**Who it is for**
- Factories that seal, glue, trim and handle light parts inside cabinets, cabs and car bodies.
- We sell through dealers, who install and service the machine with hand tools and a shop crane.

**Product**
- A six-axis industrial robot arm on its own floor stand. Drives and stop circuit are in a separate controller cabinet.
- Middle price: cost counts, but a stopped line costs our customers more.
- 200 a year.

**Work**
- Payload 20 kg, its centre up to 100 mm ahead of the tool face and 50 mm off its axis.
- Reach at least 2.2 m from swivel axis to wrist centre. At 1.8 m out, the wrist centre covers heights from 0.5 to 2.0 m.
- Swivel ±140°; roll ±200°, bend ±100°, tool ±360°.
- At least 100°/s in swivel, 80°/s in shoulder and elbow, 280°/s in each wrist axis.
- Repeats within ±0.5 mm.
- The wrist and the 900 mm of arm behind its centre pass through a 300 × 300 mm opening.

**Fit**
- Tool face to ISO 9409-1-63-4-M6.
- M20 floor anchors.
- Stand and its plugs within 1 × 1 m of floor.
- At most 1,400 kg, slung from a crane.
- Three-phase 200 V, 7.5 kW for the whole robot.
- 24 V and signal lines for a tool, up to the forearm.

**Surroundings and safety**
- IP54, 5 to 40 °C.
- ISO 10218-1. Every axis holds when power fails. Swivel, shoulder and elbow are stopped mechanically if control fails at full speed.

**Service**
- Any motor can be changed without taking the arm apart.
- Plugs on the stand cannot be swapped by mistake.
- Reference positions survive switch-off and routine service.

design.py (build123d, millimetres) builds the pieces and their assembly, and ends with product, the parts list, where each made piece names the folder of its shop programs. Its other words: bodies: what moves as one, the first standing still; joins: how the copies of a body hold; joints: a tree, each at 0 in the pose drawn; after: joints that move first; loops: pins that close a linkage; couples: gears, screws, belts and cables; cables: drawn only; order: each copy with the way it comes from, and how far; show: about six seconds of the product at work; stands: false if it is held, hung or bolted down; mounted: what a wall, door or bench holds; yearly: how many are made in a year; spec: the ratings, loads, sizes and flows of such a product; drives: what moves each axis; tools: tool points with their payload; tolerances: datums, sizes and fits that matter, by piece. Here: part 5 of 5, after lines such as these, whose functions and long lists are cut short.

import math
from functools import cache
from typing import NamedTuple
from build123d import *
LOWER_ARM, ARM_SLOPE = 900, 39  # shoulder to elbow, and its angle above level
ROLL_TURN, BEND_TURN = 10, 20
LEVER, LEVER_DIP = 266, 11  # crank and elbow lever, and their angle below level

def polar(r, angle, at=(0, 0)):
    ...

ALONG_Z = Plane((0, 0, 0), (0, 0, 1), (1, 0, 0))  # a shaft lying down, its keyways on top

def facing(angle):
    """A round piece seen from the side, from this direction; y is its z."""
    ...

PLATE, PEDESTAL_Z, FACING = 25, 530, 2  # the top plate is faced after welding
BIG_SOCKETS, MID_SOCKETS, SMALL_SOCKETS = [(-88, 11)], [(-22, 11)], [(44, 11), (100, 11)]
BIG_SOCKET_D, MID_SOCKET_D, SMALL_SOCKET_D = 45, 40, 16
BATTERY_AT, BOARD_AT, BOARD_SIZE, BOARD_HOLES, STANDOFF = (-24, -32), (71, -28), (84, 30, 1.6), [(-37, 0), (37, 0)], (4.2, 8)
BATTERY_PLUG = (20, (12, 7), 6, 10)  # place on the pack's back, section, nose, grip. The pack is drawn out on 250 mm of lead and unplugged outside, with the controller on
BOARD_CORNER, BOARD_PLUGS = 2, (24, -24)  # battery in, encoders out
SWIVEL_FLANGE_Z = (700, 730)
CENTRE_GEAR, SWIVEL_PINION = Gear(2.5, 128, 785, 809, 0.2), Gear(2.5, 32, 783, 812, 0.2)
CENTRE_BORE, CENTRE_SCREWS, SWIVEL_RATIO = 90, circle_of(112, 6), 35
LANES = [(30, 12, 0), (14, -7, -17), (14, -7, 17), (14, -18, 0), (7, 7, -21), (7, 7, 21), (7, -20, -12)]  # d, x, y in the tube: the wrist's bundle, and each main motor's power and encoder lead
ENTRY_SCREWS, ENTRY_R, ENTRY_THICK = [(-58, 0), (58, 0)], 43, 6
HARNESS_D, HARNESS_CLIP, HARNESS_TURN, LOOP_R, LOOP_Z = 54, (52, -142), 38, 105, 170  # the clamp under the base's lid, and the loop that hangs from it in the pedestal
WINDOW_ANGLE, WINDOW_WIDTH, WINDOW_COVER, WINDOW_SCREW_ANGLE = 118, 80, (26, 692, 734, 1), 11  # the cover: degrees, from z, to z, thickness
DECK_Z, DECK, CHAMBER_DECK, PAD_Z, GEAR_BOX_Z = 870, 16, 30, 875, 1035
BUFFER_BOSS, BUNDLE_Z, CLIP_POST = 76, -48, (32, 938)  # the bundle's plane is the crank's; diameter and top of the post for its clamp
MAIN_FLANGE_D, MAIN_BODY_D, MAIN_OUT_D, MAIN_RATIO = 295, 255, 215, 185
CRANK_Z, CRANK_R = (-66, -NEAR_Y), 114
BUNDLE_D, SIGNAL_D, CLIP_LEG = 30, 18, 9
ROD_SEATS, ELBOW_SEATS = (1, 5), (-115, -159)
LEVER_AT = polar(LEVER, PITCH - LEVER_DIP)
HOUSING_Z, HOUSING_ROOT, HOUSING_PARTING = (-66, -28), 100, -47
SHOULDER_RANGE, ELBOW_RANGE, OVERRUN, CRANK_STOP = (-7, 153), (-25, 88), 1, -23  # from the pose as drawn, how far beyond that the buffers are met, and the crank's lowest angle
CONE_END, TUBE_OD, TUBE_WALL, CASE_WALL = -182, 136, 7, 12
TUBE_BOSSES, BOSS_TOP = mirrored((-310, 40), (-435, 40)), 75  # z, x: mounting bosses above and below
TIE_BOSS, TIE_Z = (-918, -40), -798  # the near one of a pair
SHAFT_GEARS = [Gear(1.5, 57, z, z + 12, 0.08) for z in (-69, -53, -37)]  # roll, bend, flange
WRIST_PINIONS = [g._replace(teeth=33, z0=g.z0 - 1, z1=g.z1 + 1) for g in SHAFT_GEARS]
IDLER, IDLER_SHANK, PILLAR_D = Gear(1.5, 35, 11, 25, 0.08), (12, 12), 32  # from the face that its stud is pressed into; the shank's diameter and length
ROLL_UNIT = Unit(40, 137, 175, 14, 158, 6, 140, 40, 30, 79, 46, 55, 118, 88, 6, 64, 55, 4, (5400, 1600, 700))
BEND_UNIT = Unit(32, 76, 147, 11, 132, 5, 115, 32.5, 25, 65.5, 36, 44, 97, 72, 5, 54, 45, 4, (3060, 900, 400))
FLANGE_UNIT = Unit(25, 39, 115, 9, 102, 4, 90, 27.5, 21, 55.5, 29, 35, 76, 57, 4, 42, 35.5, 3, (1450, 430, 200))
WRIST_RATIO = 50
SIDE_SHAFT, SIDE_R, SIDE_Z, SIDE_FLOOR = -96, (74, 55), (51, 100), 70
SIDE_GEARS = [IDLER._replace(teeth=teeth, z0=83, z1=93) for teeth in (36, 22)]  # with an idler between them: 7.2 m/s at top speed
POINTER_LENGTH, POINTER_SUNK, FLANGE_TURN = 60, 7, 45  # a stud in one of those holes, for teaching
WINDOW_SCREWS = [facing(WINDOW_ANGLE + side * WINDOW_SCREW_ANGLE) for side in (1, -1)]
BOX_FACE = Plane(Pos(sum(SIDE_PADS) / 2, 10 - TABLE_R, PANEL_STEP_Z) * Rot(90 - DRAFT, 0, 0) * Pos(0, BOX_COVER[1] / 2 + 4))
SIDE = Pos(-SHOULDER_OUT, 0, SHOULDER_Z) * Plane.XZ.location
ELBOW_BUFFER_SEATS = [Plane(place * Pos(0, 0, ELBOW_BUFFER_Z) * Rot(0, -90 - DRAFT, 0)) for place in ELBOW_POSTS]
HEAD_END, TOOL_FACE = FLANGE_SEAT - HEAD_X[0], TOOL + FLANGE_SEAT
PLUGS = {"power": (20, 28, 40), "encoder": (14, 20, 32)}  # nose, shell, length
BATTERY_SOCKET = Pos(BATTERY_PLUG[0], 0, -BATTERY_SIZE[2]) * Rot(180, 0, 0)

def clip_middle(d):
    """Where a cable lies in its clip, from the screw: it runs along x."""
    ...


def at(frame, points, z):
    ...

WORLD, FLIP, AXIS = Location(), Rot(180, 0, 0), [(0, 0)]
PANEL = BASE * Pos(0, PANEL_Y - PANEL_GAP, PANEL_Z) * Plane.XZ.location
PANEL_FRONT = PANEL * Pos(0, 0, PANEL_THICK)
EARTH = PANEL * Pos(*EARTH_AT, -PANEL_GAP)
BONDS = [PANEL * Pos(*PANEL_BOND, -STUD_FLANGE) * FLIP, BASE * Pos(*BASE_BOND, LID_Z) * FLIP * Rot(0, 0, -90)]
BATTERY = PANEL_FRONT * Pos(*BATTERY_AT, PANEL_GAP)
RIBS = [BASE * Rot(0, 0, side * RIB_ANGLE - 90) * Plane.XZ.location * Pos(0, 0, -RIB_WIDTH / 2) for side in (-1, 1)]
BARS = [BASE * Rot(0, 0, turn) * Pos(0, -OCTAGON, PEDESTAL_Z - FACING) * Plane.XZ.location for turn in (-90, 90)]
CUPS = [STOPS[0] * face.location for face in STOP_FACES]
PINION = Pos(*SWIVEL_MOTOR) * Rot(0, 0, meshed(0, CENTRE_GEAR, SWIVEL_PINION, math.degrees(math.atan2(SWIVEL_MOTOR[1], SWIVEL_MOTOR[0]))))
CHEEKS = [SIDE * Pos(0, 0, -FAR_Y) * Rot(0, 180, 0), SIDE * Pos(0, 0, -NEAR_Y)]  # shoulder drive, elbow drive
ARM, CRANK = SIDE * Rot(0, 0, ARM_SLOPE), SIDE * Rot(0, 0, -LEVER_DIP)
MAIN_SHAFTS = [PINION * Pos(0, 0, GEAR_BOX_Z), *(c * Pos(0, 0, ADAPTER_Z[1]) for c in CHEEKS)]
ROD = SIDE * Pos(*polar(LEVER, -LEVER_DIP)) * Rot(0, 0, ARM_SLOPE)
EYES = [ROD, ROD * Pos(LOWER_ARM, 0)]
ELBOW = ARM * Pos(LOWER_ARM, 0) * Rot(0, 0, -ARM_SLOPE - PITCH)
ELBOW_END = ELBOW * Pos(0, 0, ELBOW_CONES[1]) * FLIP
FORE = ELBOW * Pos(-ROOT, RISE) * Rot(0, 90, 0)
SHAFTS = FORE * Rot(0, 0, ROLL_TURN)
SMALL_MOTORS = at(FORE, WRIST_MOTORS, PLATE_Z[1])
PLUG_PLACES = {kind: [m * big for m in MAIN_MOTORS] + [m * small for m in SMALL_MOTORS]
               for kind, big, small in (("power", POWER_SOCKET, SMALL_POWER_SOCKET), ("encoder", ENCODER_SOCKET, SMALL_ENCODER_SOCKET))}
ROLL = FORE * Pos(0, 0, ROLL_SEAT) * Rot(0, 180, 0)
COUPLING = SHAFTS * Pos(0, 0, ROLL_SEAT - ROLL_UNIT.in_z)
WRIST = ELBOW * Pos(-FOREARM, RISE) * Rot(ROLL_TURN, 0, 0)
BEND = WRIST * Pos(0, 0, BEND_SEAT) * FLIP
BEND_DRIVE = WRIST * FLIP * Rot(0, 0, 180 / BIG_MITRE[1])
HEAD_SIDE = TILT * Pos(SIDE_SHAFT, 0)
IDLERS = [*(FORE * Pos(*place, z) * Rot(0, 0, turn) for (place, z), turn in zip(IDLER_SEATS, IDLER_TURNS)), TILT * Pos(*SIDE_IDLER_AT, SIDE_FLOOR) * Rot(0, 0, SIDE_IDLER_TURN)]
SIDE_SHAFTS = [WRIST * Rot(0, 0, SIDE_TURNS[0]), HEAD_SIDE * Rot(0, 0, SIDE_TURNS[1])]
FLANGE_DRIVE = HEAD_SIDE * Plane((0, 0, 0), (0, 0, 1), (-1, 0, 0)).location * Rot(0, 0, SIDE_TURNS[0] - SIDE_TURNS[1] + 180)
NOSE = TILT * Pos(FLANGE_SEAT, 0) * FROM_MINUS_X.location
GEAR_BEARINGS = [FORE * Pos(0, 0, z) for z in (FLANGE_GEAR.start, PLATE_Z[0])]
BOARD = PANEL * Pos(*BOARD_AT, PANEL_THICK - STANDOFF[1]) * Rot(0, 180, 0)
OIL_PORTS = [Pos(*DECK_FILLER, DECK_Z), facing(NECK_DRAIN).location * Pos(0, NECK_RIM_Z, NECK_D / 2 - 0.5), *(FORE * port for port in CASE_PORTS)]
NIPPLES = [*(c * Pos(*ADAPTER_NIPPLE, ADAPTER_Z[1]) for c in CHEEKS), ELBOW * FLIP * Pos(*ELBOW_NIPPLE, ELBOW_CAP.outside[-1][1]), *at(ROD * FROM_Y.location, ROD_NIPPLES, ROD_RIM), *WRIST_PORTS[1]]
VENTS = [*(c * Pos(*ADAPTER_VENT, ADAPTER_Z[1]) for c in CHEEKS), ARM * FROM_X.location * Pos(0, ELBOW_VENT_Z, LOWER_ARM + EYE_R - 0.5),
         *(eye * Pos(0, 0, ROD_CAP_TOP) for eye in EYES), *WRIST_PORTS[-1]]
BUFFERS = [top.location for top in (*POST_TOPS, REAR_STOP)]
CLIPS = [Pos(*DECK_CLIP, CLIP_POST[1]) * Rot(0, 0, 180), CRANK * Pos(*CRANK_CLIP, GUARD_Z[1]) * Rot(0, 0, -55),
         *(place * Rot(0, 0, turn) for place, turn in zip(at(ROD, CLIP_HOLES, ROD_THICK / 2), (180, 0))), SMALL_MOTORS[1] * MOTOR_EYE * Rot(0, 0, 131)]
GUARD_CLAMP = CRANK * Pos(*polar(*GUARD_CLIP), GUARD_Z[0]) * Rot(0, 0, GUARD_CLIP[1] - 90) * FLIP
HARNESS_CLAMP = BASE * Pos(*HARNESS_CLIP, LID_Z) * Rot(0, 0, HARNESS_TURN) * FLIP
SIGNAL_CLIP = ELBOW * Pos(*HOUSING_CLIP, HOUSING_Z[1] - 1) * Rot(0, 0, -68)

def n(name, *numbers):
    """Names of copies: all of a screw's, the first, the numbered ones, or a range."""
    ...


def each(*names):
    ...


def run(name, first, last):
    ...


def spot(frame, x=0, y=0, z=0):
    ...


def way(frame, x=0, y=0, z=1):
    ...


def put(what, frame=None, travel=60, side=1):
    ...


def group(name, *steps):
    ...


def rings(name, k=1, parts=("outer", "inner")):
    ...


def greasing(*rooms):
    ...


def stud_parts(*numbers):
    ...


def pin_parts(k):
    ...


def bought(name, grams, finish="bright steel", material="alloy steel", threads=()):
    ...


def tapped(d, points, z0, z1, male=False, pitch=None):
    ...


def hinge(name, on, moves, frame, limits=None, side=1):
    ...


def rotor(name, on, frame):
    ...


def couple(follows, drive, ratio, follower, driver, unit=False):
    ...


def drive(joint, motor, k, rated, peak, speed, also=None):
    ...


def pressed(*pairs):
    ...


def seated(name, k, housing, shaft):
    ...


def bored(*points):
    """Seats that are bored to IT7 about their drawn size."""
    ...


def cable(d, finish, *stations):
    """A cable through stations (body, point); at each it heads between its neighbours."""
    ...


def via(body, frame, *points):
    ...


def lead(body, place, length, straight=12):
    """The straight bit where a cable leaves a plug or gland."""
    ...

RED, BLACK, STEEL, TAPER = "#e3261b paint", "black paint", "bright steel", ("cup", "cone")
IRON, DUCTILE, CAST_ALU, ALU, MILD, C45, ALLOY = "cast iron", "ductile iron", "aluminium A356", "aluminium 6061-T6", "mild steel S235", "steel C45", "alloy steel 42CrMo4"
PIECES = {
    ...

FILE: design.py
    "User socket nut": bought("ring nut for panel socket M16 x 1", 10, "nickel", "brass", tapped(SMALL_SOCKET_D, AXIS, 0, 5, pitch=1)),
    "Standoff": {"bought": "STANDOFF M3x8"}, "Set screw": {"bought": "ISO4026 M6x6"}, "Mitre screw": {"bought": "ISO4026 M5x5"},
    "Vent plug": {"bought": "ISO4026 M8x8"}, "Earth nut": {"bought": "ISO4032 M6"},
    "Grease nipple": bought("straight cone grease nipple, M6 x 5", 3, "zinc steel", MILD, tapped(6, AXIS, 0, -5, True)),
    "User plug": bought("circular cable plug, shell 16, keyed, 60 V 4 A", 30, "nickel", "zinc"),
    "Power plug": bought("motor and brake plug M23, keyed, 630 V 46 A peak", 70, "black plastic", "PA6-GF30"),
    "Encoder plug": bought("encoder plug M17, keyed, 60 V 2 A", 30, "black plastic", "PA6-GF30"),
    "Harness clamp": bought(f"cushioned cable clamp {HARNESS_D} mm with long leg, M6", 45, "zinc steel", MILD),
    "Encoder battery": bought("lithium encoder battery pack 6 V 5 Ah, not rechargeable, in a flanged panel case, with protection and a keyed socket in its back", 160, "black plastic", "ABS"),
    "Cable clip": bought(f"cushioned cable clamp {BUNDLE_D} mm with long leg, M6", 25, "zinc steel", MILD),
    "Small cable clip": bought(f"cushioned cable clamp {SIGNAL_D} mm with long leg, M6", 16, "zinc steel", MILD),
    "Earth terminal": bought("crimp ring terminal M6 for 6 mm2, tinned copper", 3, "nickel", "copper"),
    "Cable entry": bought("split cable entry plate, oval, with sealing lip and a strain-relief grommet for each of seven cables, IP65", 45, "black plastic", "PA6-GF30"),
}

IDLER_NAMES = ["roll idler", "bend idler", "flange idler", "side idler"]
BODIES = {
    "base": [],
    "turntable": each("Turntable", "Neck", "Swivel reducer case", "Stop block-2", "Stop screw-3", "Stop screw-4", "Case screw", "Neck screw", "Diamond pin-1", "Tube seal", "Pinion bearing outer",
                      "Window cover", "Window screw", "Box cover", "Box cover screw", "Cable entry", "Entry screw", "Cable clip-1", "Clip screw-1", "Cheek screw", "Adapter screw", "Motor screw")
    + [c for name in ("Cheek", "Arm reducer case", "Motor adapter", "Adapter O-ring", "Large dowel", "Large diamond pin") for c in n(name, 1, 2)]
    + [c for name in ("Main motor", "Main encoder", "Motor O-ring", "Power plug", "Encoder plug", "Buffer") for c in n(name, 1, 2, 3)] + greasing(1, 2) + n("Oil plug", 1, 2),
    "centre gear": each("Centre gear", "Swivel reducer input", "Centre gear screw"),
    "swivel rotor": each("Main motor shaft-1", "Pinion shaft", "Pinion key", "Set screw", "Swivel pinion", "Pinion bearing inner"),
    "shoulder rotor": each("Main motor shaft-2", "Arm reducer input-1", "Input screw-1"),
    "elbow rotor": each("Main motor shaft-3", "Arm reducer input-2", "Input screw-2"),
    "lower arm": each("Lower arm", "Arm reducer output-1", "Arm cover", "Arm cover screw", "Elbow seal", "Elbow cap") + greasing(3) + run("Hub screw", 1, 12) + n("Elbow bearing cup", 1, 2),
    "crank": each("Crank", "Arm reducer output-2", "Cable clip-2", "Clip screw-2", "Cable clip-6", "Guard screw") + pin_parts(1) + run("Hub screw", 13, 24),
    "push rod": each("Push rod") + run("Rod bearing cup", 1, 4) + n("Rod cap", 1, 2) + n("Rod seal", 1, 2) + n("Cable clip", 3, 4) + n("Clip screw", 3, 4) + greasing(4, 5),
    "forearm": each("Forearm", "Elbow housing", "Elbow pin", "Elbow pin screw", "Elbow spacer", "Elbow retainer", "Elbow end screw", "Motor plate", "Root screw", "Through screw", "Sunk screw",
                    "Forearm screw", "Wrist motor screw", "Roll gear bearing outer", "Flange gear bearing outer-2", "Roll reducer housing", "Collar cap", "Collar screw", "Cable clip-5", "Small cable clip")
    + n("Oil plug", 3, 4) + n("Roll gear seal") + stud_parts(1, 2, 3)
    + n("Clip screw", 5, 6) + pin_parts(2) + n("Wrist motor O-ring", 1, 2, 3) + n("Elbow buffer", 1, 2) + n("Elbow bearing cone", 1, 2) + n("Dowel", 1, 2) + n("Diamond pin", 2, 3)
    + n("Wrist motor", 1, 2, 3) + n("Wrist encoder", 1, 2, 3) + n("Power plug", 4, 5, 6) + n("Encoder plug", 4, 5, 6),
    **{f"{axis.lower()} rotor": each(f"Wrist motor shaft-{k}", f"{axis} pinion", f"Pinion washer-{k}", f"Pinion screw-{k}") for k, axis in enumerate(("Roll", "Bend", "Flange"), 1)},
    **{name: n("Idler", k) + n("Idler bearing outer", 2 * k - 1, 2 * k) for k, name in enumerate(IDLER_NAMES, 1)},
    "roll shaft": each("Roll shaft", "Roll gear", "Roll coupling", "Coupling screw", "Roll reducer input", "Long key-1", "Long key-2", "Roll gear bearing inner", "Bend gear bearing outer", "Bend gear seal"),
    "wrist": each("Wrist body", "Roll flange", "Roll reducer output", "Roll flange screw", "Wrist screw", "Neck bearing outer", "Bend reducer housing", "Bend unit screw", "Trunnion bearing inner",
                  "Bevel cartridge-1", "Cartridge shim-1", "Neck cartridge", "Nose bearing outer", "Spindle seal", "Wear sleeve") + n("Neck shim", 1, 2) + greasing(6) + run("Cartridge screw", 1, 4) + n("Mitre bearing outer", 2, 3),
    "bend shaft": each("Bend shaft", "Bend spindle", "Bend gear", "Large mitre gear-1", "Mitre screw-1", "Key-1", "Long key-3", "Long key-4", "Nose bearing inner", "Neck bearing inner",
                       "Bend gear bearing inner", "Flange gear bearing outer-1", "Mitre bearing outer-1", "Steady bearing outer", "Steady ring", "Flange gear seal", "Flange shaft seal"),
    "bend input": each("Bend hub", "Large mitre gear-2", "Mitre screw-2", "Key-2", "Bend reducer input", "Bend hub screw"),
    "flange shaft": each("Flange shaft", "Flange gear", "Small mitre gear-1", "Mitre pin-1", "Long key-5", "Mitre bearing inner-1", "Steady bearing inner", "Bore cap") + n("Flange gear bearing inner", 1, 2),
    "cross shaft": each("Bevel shaft-1", "Small mitre gear-2", "Mitre pin-2", "Large side gear", "Key-3", "Side gear washer-1", "Side gear screw-1") + n("Mitre bearing inner", 2, 3),
    "head": each("Wrist head", "Wrist cheek", "Bend reducer output", "Bend output screw", "Wrist cheek screw", "Trunnion bearing outer", "Bevel cartridge-2", "Cartridge shim-2", "Wrist gasket", "Wrist cover",
                 "Wrist cover screw", "Flange reducer housing", "Head cap", "Head cap screw", "Wrist dowel", "Wrist diamond pin") + run("Cartridge screw", 5, 8) + n("Mitre bearing outer", 4, 5)
    + n("Trunnion seal") + stud_parts(4) + greasing(7, 8),
    "head shaft": each("Bevel shaft-2", "Small mitre gear-3", "Mitre pin-3", "Small side gear", "Key-4", "Side gear washer-2", "Side gear screw-2") + n("Mitre bearing inner", 4, 5),
    "flange input": each("Flange hub", "Small mitre gear-4", "Mitre pin-4", "Flange reducer input", "Flange hub screw"),
    "flange": each("Tool flange", "Flange reducer output", "Tool flange screw", "Pointer stud", "Pointer nut"),
}

PANEL_CONNECTORS = [("Main", 1), ("Signal", 1), ("User", 1), ("User", 2)]
# The oil and grease rooms' bare metal joints also get liquid gasket, and the screws and plugs that enter those rooms or pass the connector panel thread sealant
JOINS = [
    # MIG fillets; the drum's own seam is butt-welded too
    *([*each(a, b), "weld"] for a, b in (("Drum", "Foot plate"), ("Drum", "Top plate"), ("Pedestal rib-1", "Drum"), ("Pedestal rib-2", "Drum"), ("Pedestal rib-1", "Foot plate"),
                                         ("Pedestal rib-2", "Foot plate"), ("Side bar-1", "Top plate"), ("Side bar-2", "Top plate"))),
    ["Earth stud-1", "Connector panel-1", "weld"], *pressed(("Standoff-1", "Connector panel"), ("Standoff-2", "Connector panel")),
    # On the panel and on the motors, each plug's contacts are pushed home, and its ring is then screwed on
    *pressed(*((f"{kind} plug-{k}", f"{kind} socket-{k}") for kind, k in PANEL_CONNECTORS), ("Battery plug", "Encoder battery")),
    *pressed(*((f"{kind} plug-{k + first}", f"{motor} {part}-{k}") for kind, part in (("Power", "motor"), ("Encoder", "encoder")) for motor, first in (("Main", 0), ("Wrist", 3)) for k in (1, 2, 3))),
    *pressed(("Diamond pin-1", "Neck"), ("Dowel-1", "Elbow housing"), ("Diamond pin-2", "Elbow housing"), ("Dowel-2", "Forearm"), ("Diamond pin-3", "Forearm"), ("Wrist dowel", "Wrist head"),
             ("Wrist diamond pin", "Wrist head"), *((f"Large {pin}-{k}", seat) for pin in ("dowel", "diamond pin") for k, seat in enumerate(("Turntable", "Turntable", "Top plate"), 1))),
    *pressed(("Tube seal", "Turntable"), ("Elbow seal", "Lower arm"),
             ("Elbow cap", "Lower arm"), ("Rod cap-1", "Push rod"), ("Rod cap-2", "Push rod"), ("Rod pin-1", "Crank"), ("Rod pin-2", "Elbow housing"), ("Swivel pinion", "Pinion shaft"),
             ("Rod seal-1", "Push rod"), ("Rod seal-2", "Push rod"), ("Roll shaft", "Roll coupling"), ("Bend shaft", "Bend spindle"), ("Large mitre gear-1", "Bend spindle"),
             ("Steady bearing inner", "Flange shaft"), ("Steady bearing outer", "Steady ring"), ("Steady ring", "Bend shaft"),
             *zip(run("Mitre pin", 1, 4), ("Flange shaft", "Bevel shaft-1", "Bevel shaft-2", "Flange hub"))),
    *pressed(("Pinion bearing outer", "Neck")), *seated("Roll gear bearing", 1, "Forearm", "Roll gear"), *seated("Bend gear bearing", 1, "Roll gear", "Bend gear"),
    *seated("Flange gear bearing", 1, "Bend gear", "Flange gear"), *pressed(("Flange gear bearing inner-2", "Flange gear")),
    *seated("Nose bearing", 1, "Neck cartridge", "Bend spindle"), *seated("Neck bearing", 1, "Neck cartridge", "Bend spindle"),
    *seated("Trunnion bearing", 1, "Wrist head", "Wrist body"), *seated("Mitre bearing", 1, "Bend spindle", "Flange shaft"),
    *(j for k in (2, 3, 4, 5) for j in seated("Mitre bearing", k, f"Bevel cartridge-{k // 2}", f"Bevel shaft-{k // 2}")),
    *pressed(("Roll gear seal", "Forearm"), ("Bend gear seal", "Roll gear"), ("Flange gear seal", "Bend gear"), ("Bore cap", "Flange gear"), ("Spindle seal", "Neck cartridge"),
             ("Flange shaft seal", "Bend spindle"), ("Trunnion seal", "Wrist head"), ("Wear sleeve", "Wrist body"), *zip(run("Idler stud", 1, 4), ["Forearm"] * 3 + ["Wrist head"])),
    *([f"Idler circlip-{k}", f"Idler stud-{k}", "snap"] for k in range(1, 5)),
    *(j for k in range(1, 9) for j in seated("Idler bearing", k, f"Idler-{(k + 1) // 2}", f"Idler stud-{(k + 1) // 2}")),
    *pressed(*((c, "Push rod") for c in run("Rod bearing cup", 1, 4)), *((c, "Lower arm") for c in n("Elbow bearing cup", 1, 2))),
]


def radially(frame):
    return frame * ALONG_Z.location


def motor_parts(motor, k):
    return [f"{motor} {part}-{k}" for part in ("motor", "encoder", "motor shaft")]


def unit_parts(name):
    return each(*(f"{name} {part}" for part in ("housing", "output", "input")))


def shoulder_side(k, link):
    """One cheek with its reducer and link is built on the bench, and lowered onto the deck."""
    c = CHEEKS[k - 1]
    return [group(f"side {k}", put(f"Cheek-{k}"), put(n("Arm reducer case", k) + n("Arm reducer output", k), c, 160), put(link, c, 90, -1), put(run("Hub screw", 12 * k - 11, 12 * k), c, 170),
                  put(f"Adapter O-ring-{k}", c), put(f"Motor adapter-{k}", c), put(run("Adapter screw", 16 * k - 15, 16 * k), c, 90), put(each(f"Grease nipple-{k}", f"Vent plug-{k}"), c, 30)),
            put(f"@side {k}", WORLD, 500)]


def main_drive(k):
    c = CHEEKS[k - 2]
    return [group(f"motor {k}", put(motor_parts("Main", k)), put(f"Arm reducer input-{k - 1}", c, 80, -1), put(f"Input screw-{k - 1}", c, 60, -1)),
            put(f"Motor O-ring-{k}", c, 30), put(f"@motor {k}", c, 130), put(run("Motor screw", 4 * k - 3, 4 * k), c, 260)]


def wrist_drive(k, axis):
    return [group(f"{axis} motor", put(motor_parts("Wrist", k)), put(f"{axis} pinion", FORE, 50, -1), put(f"Pinion washer-{k}", FORE, 50, -1), put(f"Pinion screw-{k}", FORE, 70, -1)),
            put(f"Wrist motor O-ring-{k}", FORE, 20), put(f"@{axis} motor", FORE, 90), put(run("Wrist motor screw", 4 * k - 3, 4 * k), FORE, 300)]


def cartridge(k, gear):
    """Both bearings and the shaft are pressed in while an anvil reaches their backs; the mitre goes on last."""
    s = SIDE_SHAFTS[k - 1]
    return [group(f"cartridge {k}", put(f"Bevel cartridge-{k}"), put(rings("Mitre bearing", 2 * k), s, 30, -1), put(f"Bevel shaft-{k}", s, 80), put(rings("Mitre bearing", 2 * k + 1), s, 30),
                  put(f"Small mitre gear-{k + 1}", s, 30, -1), put(f"Mitre pin-{k + 1}", radially(s), 30), put(f"Key-{k + 2}", radially(s), 15)),
            put(f"Cartridge shim-{k}", s, 40), put(f"@cartridge {k}", s, 100), put(run("Cartridge screw", 4 * k - 3, 4 * k), s, 50), put(gear, s, 40), put(f"Side gear washer-{k}", s, 20), put(f"Side gear screw-{k}", s, 30)]


def close_ports(*rooms):
    return [put(f"{name}-{k}", places[k - 1], 20) for k in rooms for name, places in (("Grease nipple", NIPPLES), ("Vent plug", VENTS))]


def on_panel(part):
    return [f"{kind} {part}-{k}" for kind, k in PANEL_CONNECTORS]


def oil_plug(k):
    return put(f"Oil plug-{k}", OIL_PORTS[k - 1], 20)


def fit_idler(k):
    place = IDLERS[k - 1]
    return [group(f"idler {k}", put(f"Idler-{k}"), put(rings("Idler bearing", 2 * k - 1), place, 20, -1), put(rings("Idler bearing", 2 * k), place, 20)),
            put(f"Idler stud-{k}", place, 80), put(f"@idler {k}", place), put(f"Idler circlip-{k}", place, 40)]


def fit_pin(k):
    return [put(f"Rod pin-{k}", ROD, 110, -1), put(run("Rod pin screw", 6 * k - 5, 6 * k), ROD, 40, -1)]


def close_pin(k):
    """A clamp from the pin's head squeezes the cap in; a forked shim in the gap behind the rod's eye is its anvil, and spares the rollers."""
    return [put(what, ROD, 30) for what in (f"Rod spacer-{k}", f"Rod bearing cone-{2 * k}", f"Rod retainer-{k}", run("Rod end screw", 3 * k - 2, 3 * k), f"Rod cap-{k}", f"Vent plug-{k + 3}")]


ORDER = [
    group("pedestal", put("Foot plate"), put("Drum", WORLD), put("Top plate", WORLD),
          *({"put": [f"Pedestal rib-{k}"], "from": way(rib, 1, 0, 0), "travel": 130} for k, rib in enumerate(RIBS, 1)), *(put(f"Side bar-{k}", bar) for k, bar in enumerate(BARS, 1)),
          put(each("Large dowel-3", "Large diamond pin-3"), WORLD, 30)),
    group("stop", put("Stop block-1"), *(put(f"{name}-{k}", cup) for k, cup in enumerate(CUPS, 1) for name in ("Crush cup", "Cup screw"))),
    group("base", put("Base"), put("@stop", WORLD), put(n("Stop screw", 1, 2), WORLD, 150, -1), put("Tube O-ring", WORLD, 150, -1), put("Cable tube", WORLD, 360, -1), put("Tube screw", WORLD, 150, -1),
          put(each("Harness clamp", "Earth terminal-3"), WORLD, 150, -1), put(each("Clip screw-7", "Earth screw-2"), WORLD, 150, -1)),

    group("arm", put("Lower arm"), put("Arm cover", ARM, 20), put("Arm cover screw", ARM, 20), put(rings("Elbow bearing", 1, TAPER), ARM), put("Elbow bearing cup-2", ARM, side=-1), put("Elbow seal", ARM, 20)),
    group("crank", put("Crank"), *fit_pin(1), put("Cable clip-2", CRANK, 20), put("Clip screw-2", CRANK, 50), put("Cable clip-6", GUARD_CLAMP, 40), put("Guard screw", GUARD_CLAMP, 50)),
    group("table", put("Turntable"), put("Tube seal", WORLD, 120, -1), put(n("Large dowel", 1, 2) + n("Large diamond pin", 1, 2), WORLD, 30), *(put(f"Buffer-{k}", top, 30) for k, top in enumerate(BUFFERS, 1)),
          oil_plug(1), put("Box cover", BOX_FACE.location, 30), put("Box cover screw", BOX_FACE.location, 30),
          put("Cable clip-1", WORLD, 20), put("Clip screw-1", WORLD, 50), *shoulder_side(2, "@crank"), *shoulder_side(1, "@arm"), put("Cheek screw", WORLD, 150, -1)),
    group("neck", put("Neck"), put("Stop block-2", WORLD, 60, -1), put(n("Stop screw", 3, 4), WORLD), put(rings("Pinion bearing"), WORLD, 30), put("Diamond pin-1", WORLD, 30), oil_plug(2),
          put("Window cover", facing(WINDOW_ANGLE).location, 20), *(put(f"Window screw-{k}", side.location, 20) for k, side in enumerate(WINDOW_SCREWS, 1))),
    put("@pedestal"), put("@base", WORLD), put("Base screw", WORLD, 80),
    put(each("Swivel reducer case", "Swivel reducer carrier", "Swivel reducer input"), WORLD, 220), put("Carrier screw", WORLD, 140), put("@neck", WORLD, 220), put("Case screw", WORLD),
    put("Centre gear", WORLD, 100), put("Centre gear screw", WORLD), put("@table", WORLD, 140), put(run("Neck screw", 1, 3) + run("Neck screw", 7, 12), WORLD, 1100),
    {"put": run("Neck screw", 4, 6), "path": [[0, 0, 138], [-300, 0, 0]]}, {"put": each("Cable entry"), "path": [[0, 0, 50], [-450, 0, 0]]}, put("Entry screw", WORLD, 30),
    *main_drive(2), *main_drive(3),
    group("inner shaft", put("Flange shaft"), put(rings("Mitre bearing"), FORE, 40, -1), put("Small mitre gear-1", FORE, 30, -1), put("Mitre pin-1", radially(SHAFTS), 30)),
    group("steady", put(rings("Steady bearing")), put("Steady ring", FORE, 10)),
    group("middle shaft", put("Bend shaft"), put(n("Long key", 3, 4), radially(SHAFTS), 15)),
    group("shafts", put("Bend spindle"), put("Flange shaft seal", FORE, 20, -1), put(rings("Neck bearing"), FORE, 150, -1), put("Neck cartridge", FORE, 150, -1), put("Spindle seal", FORE, 50, -1),
          put(rings("Nose bearing"), FORE, 40, -1), put("Key-1", radially(SHAFTS), 15),
          put("Large mitre gear-1", FORE, 40, -1), put("Mitre screw-1", radially(SHAFTS), 15, -1), put("@inner shaft", FORE, 1260, -1), put("@steady", FORE, 640),
          put("Long key-5", radially(SHAFTS), 15), put("@middle shaft", FORE, 1100)),
    group("bend unit", put(unit_parts("Bend reducer")), put("Bend hub", BEND, 20, -1), put("Bend hub screw", BEND, 40, -1), put("Key-2", radially(BEND_DRIVE), 15), put("Large mitre gear-2", BEND, 40, -1),
          put("Mitre screw-2", radially(BEND_DRIVE), 15, -1)),
    group("flange unit", put(unit_parts("Flange reducer")), put("Flange hub", NOSE, 20, -1), put("Flange hub screw", NOSE, 30, -1), put("Small mitre gear-4", NOSE, 30, -1),
          put("Mitre pin-4", radially(FLANGE_DRIVE), 30)),
    group("head", put("Wrist head"), put("Trunnion seal", WRIST)),
    group("wrist", put("Wrist body"), put("Wear sleeve", WRIST, 30), put("Neck shim-1", FORE, 80), put("@shafts", FORE, 170), put("Neck shim-2", FORE, 1100),
          put("@bend unit", BEND, 90), put("Bend unit screw", BEND), put("@head", WRIST, 200), put(rings("Trunnion bearing"), WRIST),
          put(each("Wrist dowel", "Wrist diamond pin"), BEND, 30), put("Wrist cheek", BEND), put("Bend output screw", BEND), put("Wrist cheek screw", BEND), put("@flange unit", NOSE, 80), put("Head cap", NOSE),
          put("Head cap screw", NOSE), put("Tool flange", NOSE, 20), put("Tool flange screw", NOSE, 30), put("Pointer stud", NOSE, 20), put("Pointer nut", NOSE, 70),
          *cartridge(1, "Large side gear"), *cartridge(2, "Small side gear"), *fit_idler(4), put("Wrist gasket", WRIST, 20), put("Wrist cover", WRIST, 20), put("Wrist cover screw", WRIST, 20),
          *close_ports(6, 7, 8)),
    group("outer shaft", put("Roll shaft"), put(n("Long key", 1, 2), radially(SHAFTS), 15)),
    group("roll unit", put(unit_parts("Roll reducer")), put("Roll coupling", FORE, 20), put("Coupling screw", FORE, 50), put("@outer shaft", FORE, 50)),
    # The three shaft gears are pressed together on the bench, each on an anvil; a split ring under the bend gear's teeth pushes its bearing's outer ring.
    group("flange gear", put("Flange gear"), put("Bore cap", FORE, 20), put(rings("Flange gear bearing", 2), FORE, 20)),
    group("inner gears", put("Bend gear"), put(rings("Bend gear bearing"), FORE, 40, -1), put(rings("Flange gear bearing", 1), FORE, 30), put("Flange gear seal", FORE, 20), put("@flange gear", FORE, 30)),
    group("shaft gears", put("Roll gear"), put(rings("Roll gear bearing"), FORE, 40, -1), put("Bend gear seal", FORE, 30), put("@inner gears", FORE, 40)),
    # They slide onto their keys as one, and their bearing drops into the web, whose seat grows by 0.1 when the gear case is warmed to 80 C.
    group("forearm", put("Forearm"), put("Roll gear seal", FORE, 110), put(each("Dowel-2", "Diamond pin-3"), FORE, 30),
          put("@roll unit", ROLL, 1000), put("Collar cap", ROLL), put("Collar screw", ROLL),
          put("Roll flange", ROLL, 20), put("Roll flange screw", ROLL, 30), put("@wrist", ROLL, 1120),
          *({"put": run("Wrist screw", k, k + 2), "path": [[30 * v for v in way(ROLL)], [150 * v for v in way(WRIST, 0, side, 0)]]} for k, side in ((1, 1), (4, -1))),
          put("@shaft gears", FORE, 120), *fit_idler(1), *fit_idler(2), *fit_idler(3), put("Motor plate", FORE, 30), put(each("Forearm screw", "Sunk screw"), FORE)),
    group("upper arm", put("Elbow housing"), *fit_pin(2), put(each("Dowel-1", "Diamond pin-2"), FORE, 30, -1), put("@forearm", ROLL, 40),
          *({"put": what, "path": [[75 * v for v in way(FORE)], [250 * v for v in way(FORE, side, 0, 0)]]} for what, side in ((run("Root screw", 1, 4), -1), (n("Root screw", 5, 6) + each("Through screw"), 1))),
          *(put(f"Elbow buffer-{k}", ELBOW * seat.location, 30) for k, seat in enumerate(ELBOW_BUFFER_SEATS, 1)), put("Elbow pin", ELBOW, 180),
          put("Elbow pin screw", ELBOW), *wrist_drive(1, "Roll"), *wrist_drive(2, "Bend"), *wrist_drive(3, "Flange"),
          put(each("Cable clip-5", "Small cable clip"), ELBOW, 20), put(n("Clip screw", 5, 6), ELBOW, 50)),
    put("@upper arm", ELBOW, 140), *(put(what, ELBOW_END, 100) for what in ("Elbow spacer", "Elbow bearing cone-2", "Elbow retainer", "Elbow end screw", "Elbow cap")), *close_ports(3), oil_plug(3), oil_plug(4),
    group("rod", put("Push rod"), *(put(rings("Rod bearing", k, TAPER), ROD, 40, -1) for k in (1, 3)), put(n("Rod bearing cup", 2, 4), ROD, 30), put(n("Rod seal", 1, 2), ROD, 20, -1),
          put(n("Cable clip", 3, 4), ROD, 20), put(n("Clip screw", 3, 4), ROD, 50), put(n("Grease nipple", 4, 5), NIPPLES[3], 20)),
    {"put": ["@rod"], "path": [[0, -51, 0], [200, 0, 0]]}, *close_pin(1), *close_pin(2),
    group("pinion", put("Pinion shaft"), put("Pinion key", radially(PINION), 20), put("Swivel pinion", WORLD, 80, -1)),
    group("motor 1", put(motor_parts("Main", 1)), put("@pinion", WORLD, 60, -1), put("Set screw", radially(PINION), 20)),
    put("Motor O-ring-1", WORLD, 20), put("@motor 1", WORLD, 300), put(run("Motor screw", 1, 4), WORLD, 260),
    *(put(f"{kind.title()} plug-{k}", place, 20) for kind, places in PLUG_PLACES.items() for k, place in enumerate(places, 1)),
    group("panel", put("Connector panel"), put("Earth stud", PANEL, 20, -1), put(n("Standoff", 1, 2), PANEL, 20), put(on_panel("socket O-ring"), PANEL, 20),
          put(on_panel("socket"), PANEL, 40), put(on_panel("socket nut"), PANEL, 40, -1),
          put("Earth terminal-2", PANEL, 20, -1), put("Earth nut", PANEL, 20, -1), put("Battery board", BOARD, 30), put("Board screw", BOARD, 20)),
    put("Earth terminal", PANEL, 20), put("Earth screw-1", PANEL, 20), put("Panel gasket", PANEL, 20),
    group("battery", put("Encoder battery"), put("Battery plug", PANEL, 20, -1)),
    put("@panel", PANEL, 70), put("Panel screw", PANEL, 20), put("Battery gasket", PANEL, 20), put("@battery", PANEL, 90), put("Battery screw", PANEL, 20),
    put(on_panel("plug"), PANEL, 20),
]

ORANGE, GREEN, DARK, GREY, WRAP = "#f08030 plastic", "#58b86a plastic", "black rubber", "#8e9094 plastic", "#c9ccd1 plastic"
SOCKETS, SOCKET_SIZES = at(PANEL_FRONT, BIG_SOCKETS + MID_SOCKETS + SMALL_SOCKETS, 0), [BIG_SOCKET_D, MID_SOCKET_D, SMALL_SOCKET_D, SMALL_SOCKET_D]


def to_plug(kind, k):
    return lead("turntable" if k <= 3 else "forearm", PLUG_PLACES[kind][k - 1], PLUGS[kind][2])[::-1]


def hanging(k, d, finish, *points):
    return cable(d, finish, *lead("base", SOCKETS[k], 14 + 1.5 * SOCKET_SIZES[k], 5), *via("base", WORLD, *points))


def harness_way():
    """Stations (body, place) of the leads, which run along each place's z: through the clamp, down into the pedestal, round, and up the cable tube."""
    place = HARNESS_CLAMP * Pos(0, *clip_middle(HARNESS_D)) * Rot(0, 90, 0) * Rot(0, 0, 180)  # its x points down
    down = [place * Pos(0, 0, -20), *(place * Pos(LOOP_R, 0, 20) * Rot(0, a, 0) * Pos(-LOOP_R, 0, 0) for a in (0, 45, 90))]
    x, y, _ = down[-1].position
    leg, turn = Pos(0, 0, LOOP_Z - down[-1].position.Z) * down[-1], Axis((x / 2, y / 2, LOOP_Z), (-y, x, 0))
    loop = [Pos(turn.position) * Location((0, 0, 0), turn.direction, a) * Pos(-turn.position) * leg for a in range(0, 181, 45)]
    lay = Rot(0, 0, -loop[-1].orientation.Z)
    hanging_free = [*(p * lay for p in down + loop), Pos(0, 0, LOOP_Z + 60), Pos(0, 0, PEDESTAL_Z)]
    return [("base", p) for p in hanging_free] + [("turntable", Pos(0, 0, DECK_Z + z)) for z in (-10, ENTRY_THICK, ENTRY_THICK + 4)]


def from_socket(k, x=0, y=0, straight=10):
    return lead("base", SOCKETS[k] * Pos(x, y) * FLIP, 0.7 * SOCKET_SIZES[k], straight)


def in_harness(lane):
    return [(body, spot(place, *LANES[lane][1:])) for body, place in harness_way()]


def motor_lead(kind, k, finish, *points):
    """One length from its socket on the panel to the plug of main motor k."""
    socket_number = list(PLUGS).index(kind)
    lane = 3 * socket_number + k
    return cable(LANES[lane][0], finish, *from_socket(socket_number, *polar(12, 90 * k)), *in_harness(lane), *via("turntable", WORLD, *points), *to_plug(kind, k))


def through_cheek(x):
    return (x, -48, 944), (x, -110, 944)


def clipped(body, clip, d=BUNDLE_D, sense=1):
    return via(body, clip, *((sense * x, *clip_middle(d)) for x in (-20, 20)))


# The bundle arches forward over the deck and back round the crank's hub, from which it unwinds, in the crank's own plane, as the crank turns forward
TO_CRANK = [*in_harness(0), *via("turntable", WORLD, (4, 5, 912), (-22, 19, 940), (-70, 39, 953)), *clipped("turntable", CLIPS[0]),
            *via("turntable", SIDE, (*polar(180, 228), BUNDLE_Z), (*polar(162, 184), BUNDLE_Z)), *via("crank", CRANK, (*polar(143, 140), BUNDLE_Z), (*polar(138, 100), BUNDLE_Z)),
            *clipped("crank", GUARD_CLAMP), *via("crank", CRANK, (*polar(144, 25), -34), (*polar(147, 6), -9)), *clipped("crank", CLIPS[1])]
# Its loop under the rod's eye takes the rod's swing, and is long enough to stay off the eye when the elbow is stretched
ALONG_ROD = [*TO_CRANK, *via("crank", CRANK, (230, -122, -2), (295, -160, 6), (368, -152, 18)), *via("push rod", ROD, (22, -182, 30), (96, -140, 40), (182, -76, 40)),
             *clipped("push rod", CLIPS[2], sense=-1), *clipped("push rod", CLIPS[3]), *via("push rod", ROD, (715, -34, 56))]
POWER_FORK, SIGNAL_FORK = clipped("forearm", CLIPS[4]), via("forearm", FORE, (-20, 112, 322), (-70, 118, 318))
COIL = [(*polar(TUBE_OD / 2 + 5, 30 + 45 * k), TIE_Z + 20 - 2 * k - 3 * max(k - 17, 0)) for k in range(26)]  # the tool lead's spare length, tied round the forearm

# The controller stands in a cabinet of its own, behind a 32 A breaker and with a fuse for each rail, and feeds the robot through the four plugs on the base:
#   motor power    six drives on a 283 V DC link from 3 x 200 V, 7.5 kW; 15 A (38 peak) to each main motor, 4 A (10 peak) to each wrist motor   orange cable, main plug
#   brakes         24 V 6 A from the cabinet's supply, one relay output a brake; springs apply them when it drops                              orange cable, main plug
#   encoders       5 V 1.5 A and a serial pair each, to the drives' inputs                                                                     green cable, signal plug
#   encoder store  6 V, under 1 mA, from the battery through the battery board, while the cabinet is off                                       signal socket
#   tool           24 V 2 A and signals from the controller's inputs and outputs                                                               user plugs 1 and 2
#   earth          6 mm2 from the cabinet to a screw of its own in the base; a core in each power lead earths that motor and the link it is screwed to
# The robot works inside a fence. Both channels of the gate switch and of the stop buttons, on cabinet and pendant, open the contactors ahead of the drives and the brakes' supply.
# The orange cable has 9 cores of 2.5 mm2, 9 of 0.75, 12 of 0.5 for the brakes, and earth. Inside, each main motor has a power lead with its brake cores and an encoder lead,
# and one wrapped bundle follows the push rod, and parts into a power and a signal harness that loop to the wrist motors. All are screened torsion cable (180 degrees a metre)
# and run unbroken from socket to plug. Between the clamp and the entry plate they hang free for 1.6 m, which takes the swivel's 160 degrees each way.
CABLES = [
    hanging(0, 22, ORANGE, (272, -456, 596), (276, -486, 530), (270, -508, 420), (274, -522, 280), (294, -562, 110), (306, -660, 20), (308, -760, 11)),
    hanging(1, 14, GREEN, (318, -428, 570), (312, -460, 470), (300, -482, 280), (292, -590, 85), (278, -680, 12), (268, -760, 7)),
    hanging(2, 9, DARK, (346, -358, 590), (334, -400, 460), (326, -425, 305), (312, -520, 94), (282, -640, 10), (252, -750, 4.5)),
    hanging(3, 9, DARK, (386, -322, 590), (366, -372, 450), (350, -450, 171), (322, -570, 50), (290, -690, 6), (286, -760, 4.5)),
    cable(5, DARK, *via("base", EARTH, (-19, 0, 4), (-27, 0, 4), (-42, -22, 14)), *via("base", WORLD, (128, -432, 540), (104, -425, 360), (126, -455, 190), (190, -560, 20), (236, -750, 2.5))),
    cable(5, DARK, *via("base", BONDS[0], (-19, 0, 4), (-20, 0, 14), (-12, 0, 60)), *via("base", BONDS[1], (-60, 6, 30), (-27, 0, 4), (-19, 0, 4))),
    cable(3, DARK, *lead("base", BATTERY * BATTERY_SOCKET, BATTERY_PLUG[3]), *via("base", PANEL, (-6, -36, -125), (20, -38, -155), (46, -34, -125)),
          *lead("base", BOARD * Pos(BOARD_PLUGS[0], 0), BOARD_SIZE[2], 30)[::-1]),
    cable(3, DARK, *lead("base", BOARD * Pos(BOARD_PLUGS[1], 0), BOARD_SIZE[2], 20), *via("base", PANEL, (40, -14, -60)), *from_socket(1, 9, -13)[::-1]),
    *(cable(d, DARK, *from_socket(k, x), *in_harness(0)[:2]) for k, (d, x) in enumerate(((16, 12), (12, 12), (8, 0), (8, 0)))),  # the bundle's tails
    motor_lead("power", 1, DARK, (-30, -19, 920), (-90, -16, 938), *through_cheek(-122), (-112, -200, 955), (-45, -255, 1020), (20, -285, 1130), (85, -330, 1215), (135, -338, 1233)),
    motor_lead("encoder", 1, GREY, (-12, -32, 930), (-100, -26, 957), *through_cheek(-140), (-135, -215, 952), (-45, -280, 1040), (15, -290, 1150), (65, -305, 1245), (105, -302, 1280)),
    motor_lead("power", 2, DARK, (-7, 58, 920), (30, 125, 895), (76, 260, 900), (40, 350, 1020), (-5, 400, 1220), (-90, 408, 1335), (-150, 405, 1345)),
    motor_lead("encoder", 2, GREY, (10, 55, 908), (45, 112, 890), (98, 260, 900), (60, 380, 1020), (10, 445, 1200), (-90, 455, 1300), (-150, 453, 1298)),
    motor_lead("power", 3, DARK, (-55, 2, 921), (-118, -4, 926), *through_cheek(-160), (-120, -180, 972), (-20, -195, 1040), (8, -170, 1150), (-15, -170, 1260), (-85, -225, 1335), (-135, -290, 1338)),
    motor_lead("encoder", 3, DARK, (-50, -12, 906), (-100, -22, 920), (-150, -26, 923), *through_cheek(-180), (-200, -170, 965), (-258, -185, 1040), (-276, -196, 1160), (-238, -252, 1262), (-170, -335, 1298)),
    cable(BUNDLE_D, WRAP, *ALONG_ROD, *via("push rod", ROD, (785, -66, 68), (808, -128, 96), (768, -176, 128), (700, -156, 155), (650, -80, 178)), *via("forearm", FORE, (-205, -252, 362), (-205, -135, 240)), *POWER_FORK),
    cable(SIGNAL_D, WRAP, *ALONG_ROD[-3:], *via("push rod", ROD, (768, -66, 100), (738, 20, 122)), *via("forearm", ELBOW, (130, 6, 62)), *clipped("forearm", SIGNAL_CLIP, SIGNAL_D, -1),
          *via("forearm", ELBOW, (59, 194, -8)), *SIGNAL_FORK),
    *(cable(11, GREY, *POWER_FORK, *via("forearm", FORE, *points), *to_plug("power", k)) for k, points in (
        (4, [(-200, 55, 102), (-206, 104, 135), (-190, 112, 184)]), (5, [(-212, 42, 104), (-252, 52, 132), (-272, 24, 178)]), (6, [(-208, 36, 88), (-240, 12, 66), (-246, -52, 84), (-222, -104, 142), (-188, -112, 188)]))),
    *(cable(7, GREY, *SIGNAL_FORK, *via("forearm", FORE, *points), *to_plug("encoder", k)) for k, points in (
        (4, [(-130, 120, 305), (-160, 114, 272)]), (5, [(-170, 90, 310), (-232, 30, 272)]), (6, [(-150, 80, 325), (-190, -30, 315), (-172, -100, 276)]))),
    cable(6, DARK, *SIGNAL_FORK, *via("forearm", FORE, (-96, 150, 300), (-50, 178, 150), (-25, 186, 0), (-22, 176, -80), (-8, 128, -140), (40, 68, -215), (72, 20, -300), (74, 0, -520), (74, -12, TIE_Z + 90), *COIL, (-22, 84, TIE_BOSS[0] + 40)),
          *via("forearm", FORE, (TIE_BOSS[1], BOSS_TOP + 3, TIE_BOSS[0]))),
]


def gear_train(axis, k):
    name = axis.lower()
    return [couple(f"{name} idler", f"{name} shaft", -SHAFT_GEARS[0].teeth / IDLER.teeth, f"Idler-{k}", f"{axis} gear"),
            couple(f"{name} rotor", f"{name} idler", -IDLER.teeth / WRIST_PINIONS[0].teeth, f"{axis} pinion", f"Idler-{k}")]


product = {
    "name": "Six-axis industrial robot arm",
    "yearly": 200,
    "pieces": PIECES,
    "bodies": BODIES,
    "joins": JOINS,
    "joints": [
        hinge("swivel", "base", "turntable", Pos(0, 0, SWIVEL_FLANGE_Z[1]), [-209, 111]),
        hinge("shoulder", "turntable", "lower arm", CHEEKS[0], list(SHOULDER_RANGE), -1),
        # The crank's buffer keeps the forearm under 32 degrees above level, so the elbow has this whole range only once the lower arm leans 25 degrees forward;
        # the controller limits the two axes together, and keeps the wrist off pedestal and floor
        {**hinge("elbow", "lower arm", "forearm", ELBOW, list(ELBOW_RANGE), -1), "after": {"shoulder": 80}},
        hinge("roll", "forearm", "wrist", ROLL, [-240 - ROLL_TURN, 240 - ROLL_TURN], -1),
        hinge("bend", "wrist", "head", WRIST, [-120 - BEND_TURN, 120 - BEND_TURN]),
        hinge("flange", "head", "flange", NOSE, [-450 - FLANGE_TURN, 450 - FLANGE_TURN]),
        rotor("crank", "turntable", CHEEKS[1]),  # crank and rod turn only as far as shoulder and elbow take them
        rotor("push rod", "crank", ROD),
        rotor("centre gear", "turntable", Pos(0, 0, CENTRE_GEAR.z0)),
        rotor("swivel rotor", "turntable", MAIN_SHAFTS[0]),
        rotor("shoulder rotor", "turntable", MAIN_SHAFTS[1]),
        rotor("elbow rotor", "turntable", MAIN_SHAFTS[2]),
        rotor("roll shaft", "forearm", COUPLING),
        rotor("bend shaft", "forearm", FORE * Pos(0, 0, SHAFT_GEARS[0].z0)),
        rotor("flange shaft", "forearm", GEAR_BEARINGS[1]),
        *(rotor(f"{axis} rotor", "forearm", motor) for axis, motor in zip(("roll", "bend", "flange"), SMALL_MOTORS)),
        *(rotor(name, link, idler * Pos(0, 0, IDLER.z0)) for name, link, idler in zip(IDLER_NAMES, ["forearm"] * 3 + ["head"], IDLERS)),
        rotor("bend input", "wrist", BEND),
        rotor("cross shaft", "head", WRIST * Pos(0, 0, SIDE_FLOOR)),  # its bearings sit in the wrist body, on the bend axis, and its turn is counted from the head
        rotor("head shaft", "head", HEAD_SIDE * Pos(0, 0, SIDE_FLOOR)),
        rotor("flange input", "head", NOSE),
    ],
    "loops": [{"between": ["push rod", "forearm"], "at": spot(EYES[1]), "axis": way(ROD)}],
    "couples": [
        couple("centre gear", "swivel", -SWIVEL_RATIO, "Swivel reducer input", "Swivel reducer carrier", True),
        couple("swivel rotor", "centre gear", -CENTRE_GEAR.teeth / SWIVEL_PINION.teeth, "Swivel pinion", "Centre gear"),
        couple("shoulder rotor", "shoulder", -MAIN_RATIO, "Arm reducer input-1", "Arm reducer output-1", True),
        couple("elbow rotor", "crank", MAIN_RATIO, "Arm reducer input-2", "Arm reducer output-2", True),
        couple("roll shaft", "roll", -WRIST_RATIO, "Roll reducer input", "Roll reducer output", True),
        *gear_train("Roll", 1),
        # Rolling also turns the bend and flange shafts, and bending the flange shaft, and the controller adds these turns; each couple is given with the other axes at rest
        couple("bend input", "bend", WRIST_RATIO, "Bend reducer input", "Bend reducer output", True),
        couple("bend shaft", "bend input", -1, "Large mitre gear-1", "Large mitre gear-2"),
        *gear_train("Bend", 2),
        couple("flange input", "flange", -WRIST_RATIO, "Flange reducer input", "Flange reducer output", True),
        couple("head shaft", "flange input", -1, "Small mitre gear-3", "Small mitre gear-4"),
        couple("side idler", "head shaft", -SIDE_GEARS[1].teeth / IDLER.teeth, "Idler-4", "Small side gear"),
        couple("cross shaft", "side idler", -IDLER.teeth / SIDE_GEARS[0].teeth, "Large side gear", "Idler-4"),
        couple("flange shaft", "cross shaft", -1, "Small mitre gear-1", "Small mitre gear-2"),
        *gear_train("Flange", 3),
    ],
    "drives": [
        drive("swivel", "Main", 1, 1900, 4800, 120),
        # 18 N m through 185 to 1 at 80%. The rod passes the forearm's moment to the elbow's drive, and leaves the shoulder's about 1700 N m to hold.
        drive("shoulder", "Main", 2, 2660, 6600, 97),
        drive("elbow", "Main", 3, 2660, 6600, 97, "shoulder"),
        drive("roll", "Wrist", 1, ROLL_UNIT.torque, 400, 320),
        drive("bend", "Wrist", 2, BEND_UNIT.torque, 216, 330, "roll"),
        drive("flange", "Wrist", 3, FLANGE_UNIT.torque, 98, 500, "bend"),  # it turns with the roll too
    ],
    "tools": [{"on": "Tool flange-1", "at": spot(NOSE, z=TOOL_FACE), "payload_kg": 20}],
    "cables": CABLES,
    "order": ORDER,
    "show": [
        {"move": {"swivel": 50, "shoulder": 60, "elbow": 45, "bend": 60}, "seconds": 1.5},
        {"move": {"shoulder": 85, "elbow": 50, "bend": 55, "flange": 180}, "seconds": 1},
        {"move": {"swivel": -115, "shoulder": 55, "elbow": 60, "roll": 90, "bend": -60}, "seconds": 2},
        {"move": {"swivel": 0, "shoulder": 0, "elbow": 0, "roll": 0, "bend": 0, "flange": 0}, "seconds": 1.5},
    ],
    "tolerances": {
        "Push rod": bored(*((x, 0, z) for x in (0, LOWER_ARM) for z in (ROD_SEATS[0] - 8, ROD_SEATS[1] + 8))),
        "Lower arm": bored((LOWER_ARM, 0, ELBOW_SEATS[0] + 8), (LOWER_ARM, 0, ELBOW_SEATS[1] - 8)),
        "Crank": bored((LEVER, 0, CRANK_Z[1] - 8)),
        "Elbow housing": bored((*LEVER_AT, HOUSING_Z[1] - 8)),
    },
    "stands": False,
    "mounted": ["Foot plate-1"],
    "spec": {"grams": 1100000, "volts": 200, "watts": 7500, "ip": 54},  # the mass is an estimate, with the pedestal
}
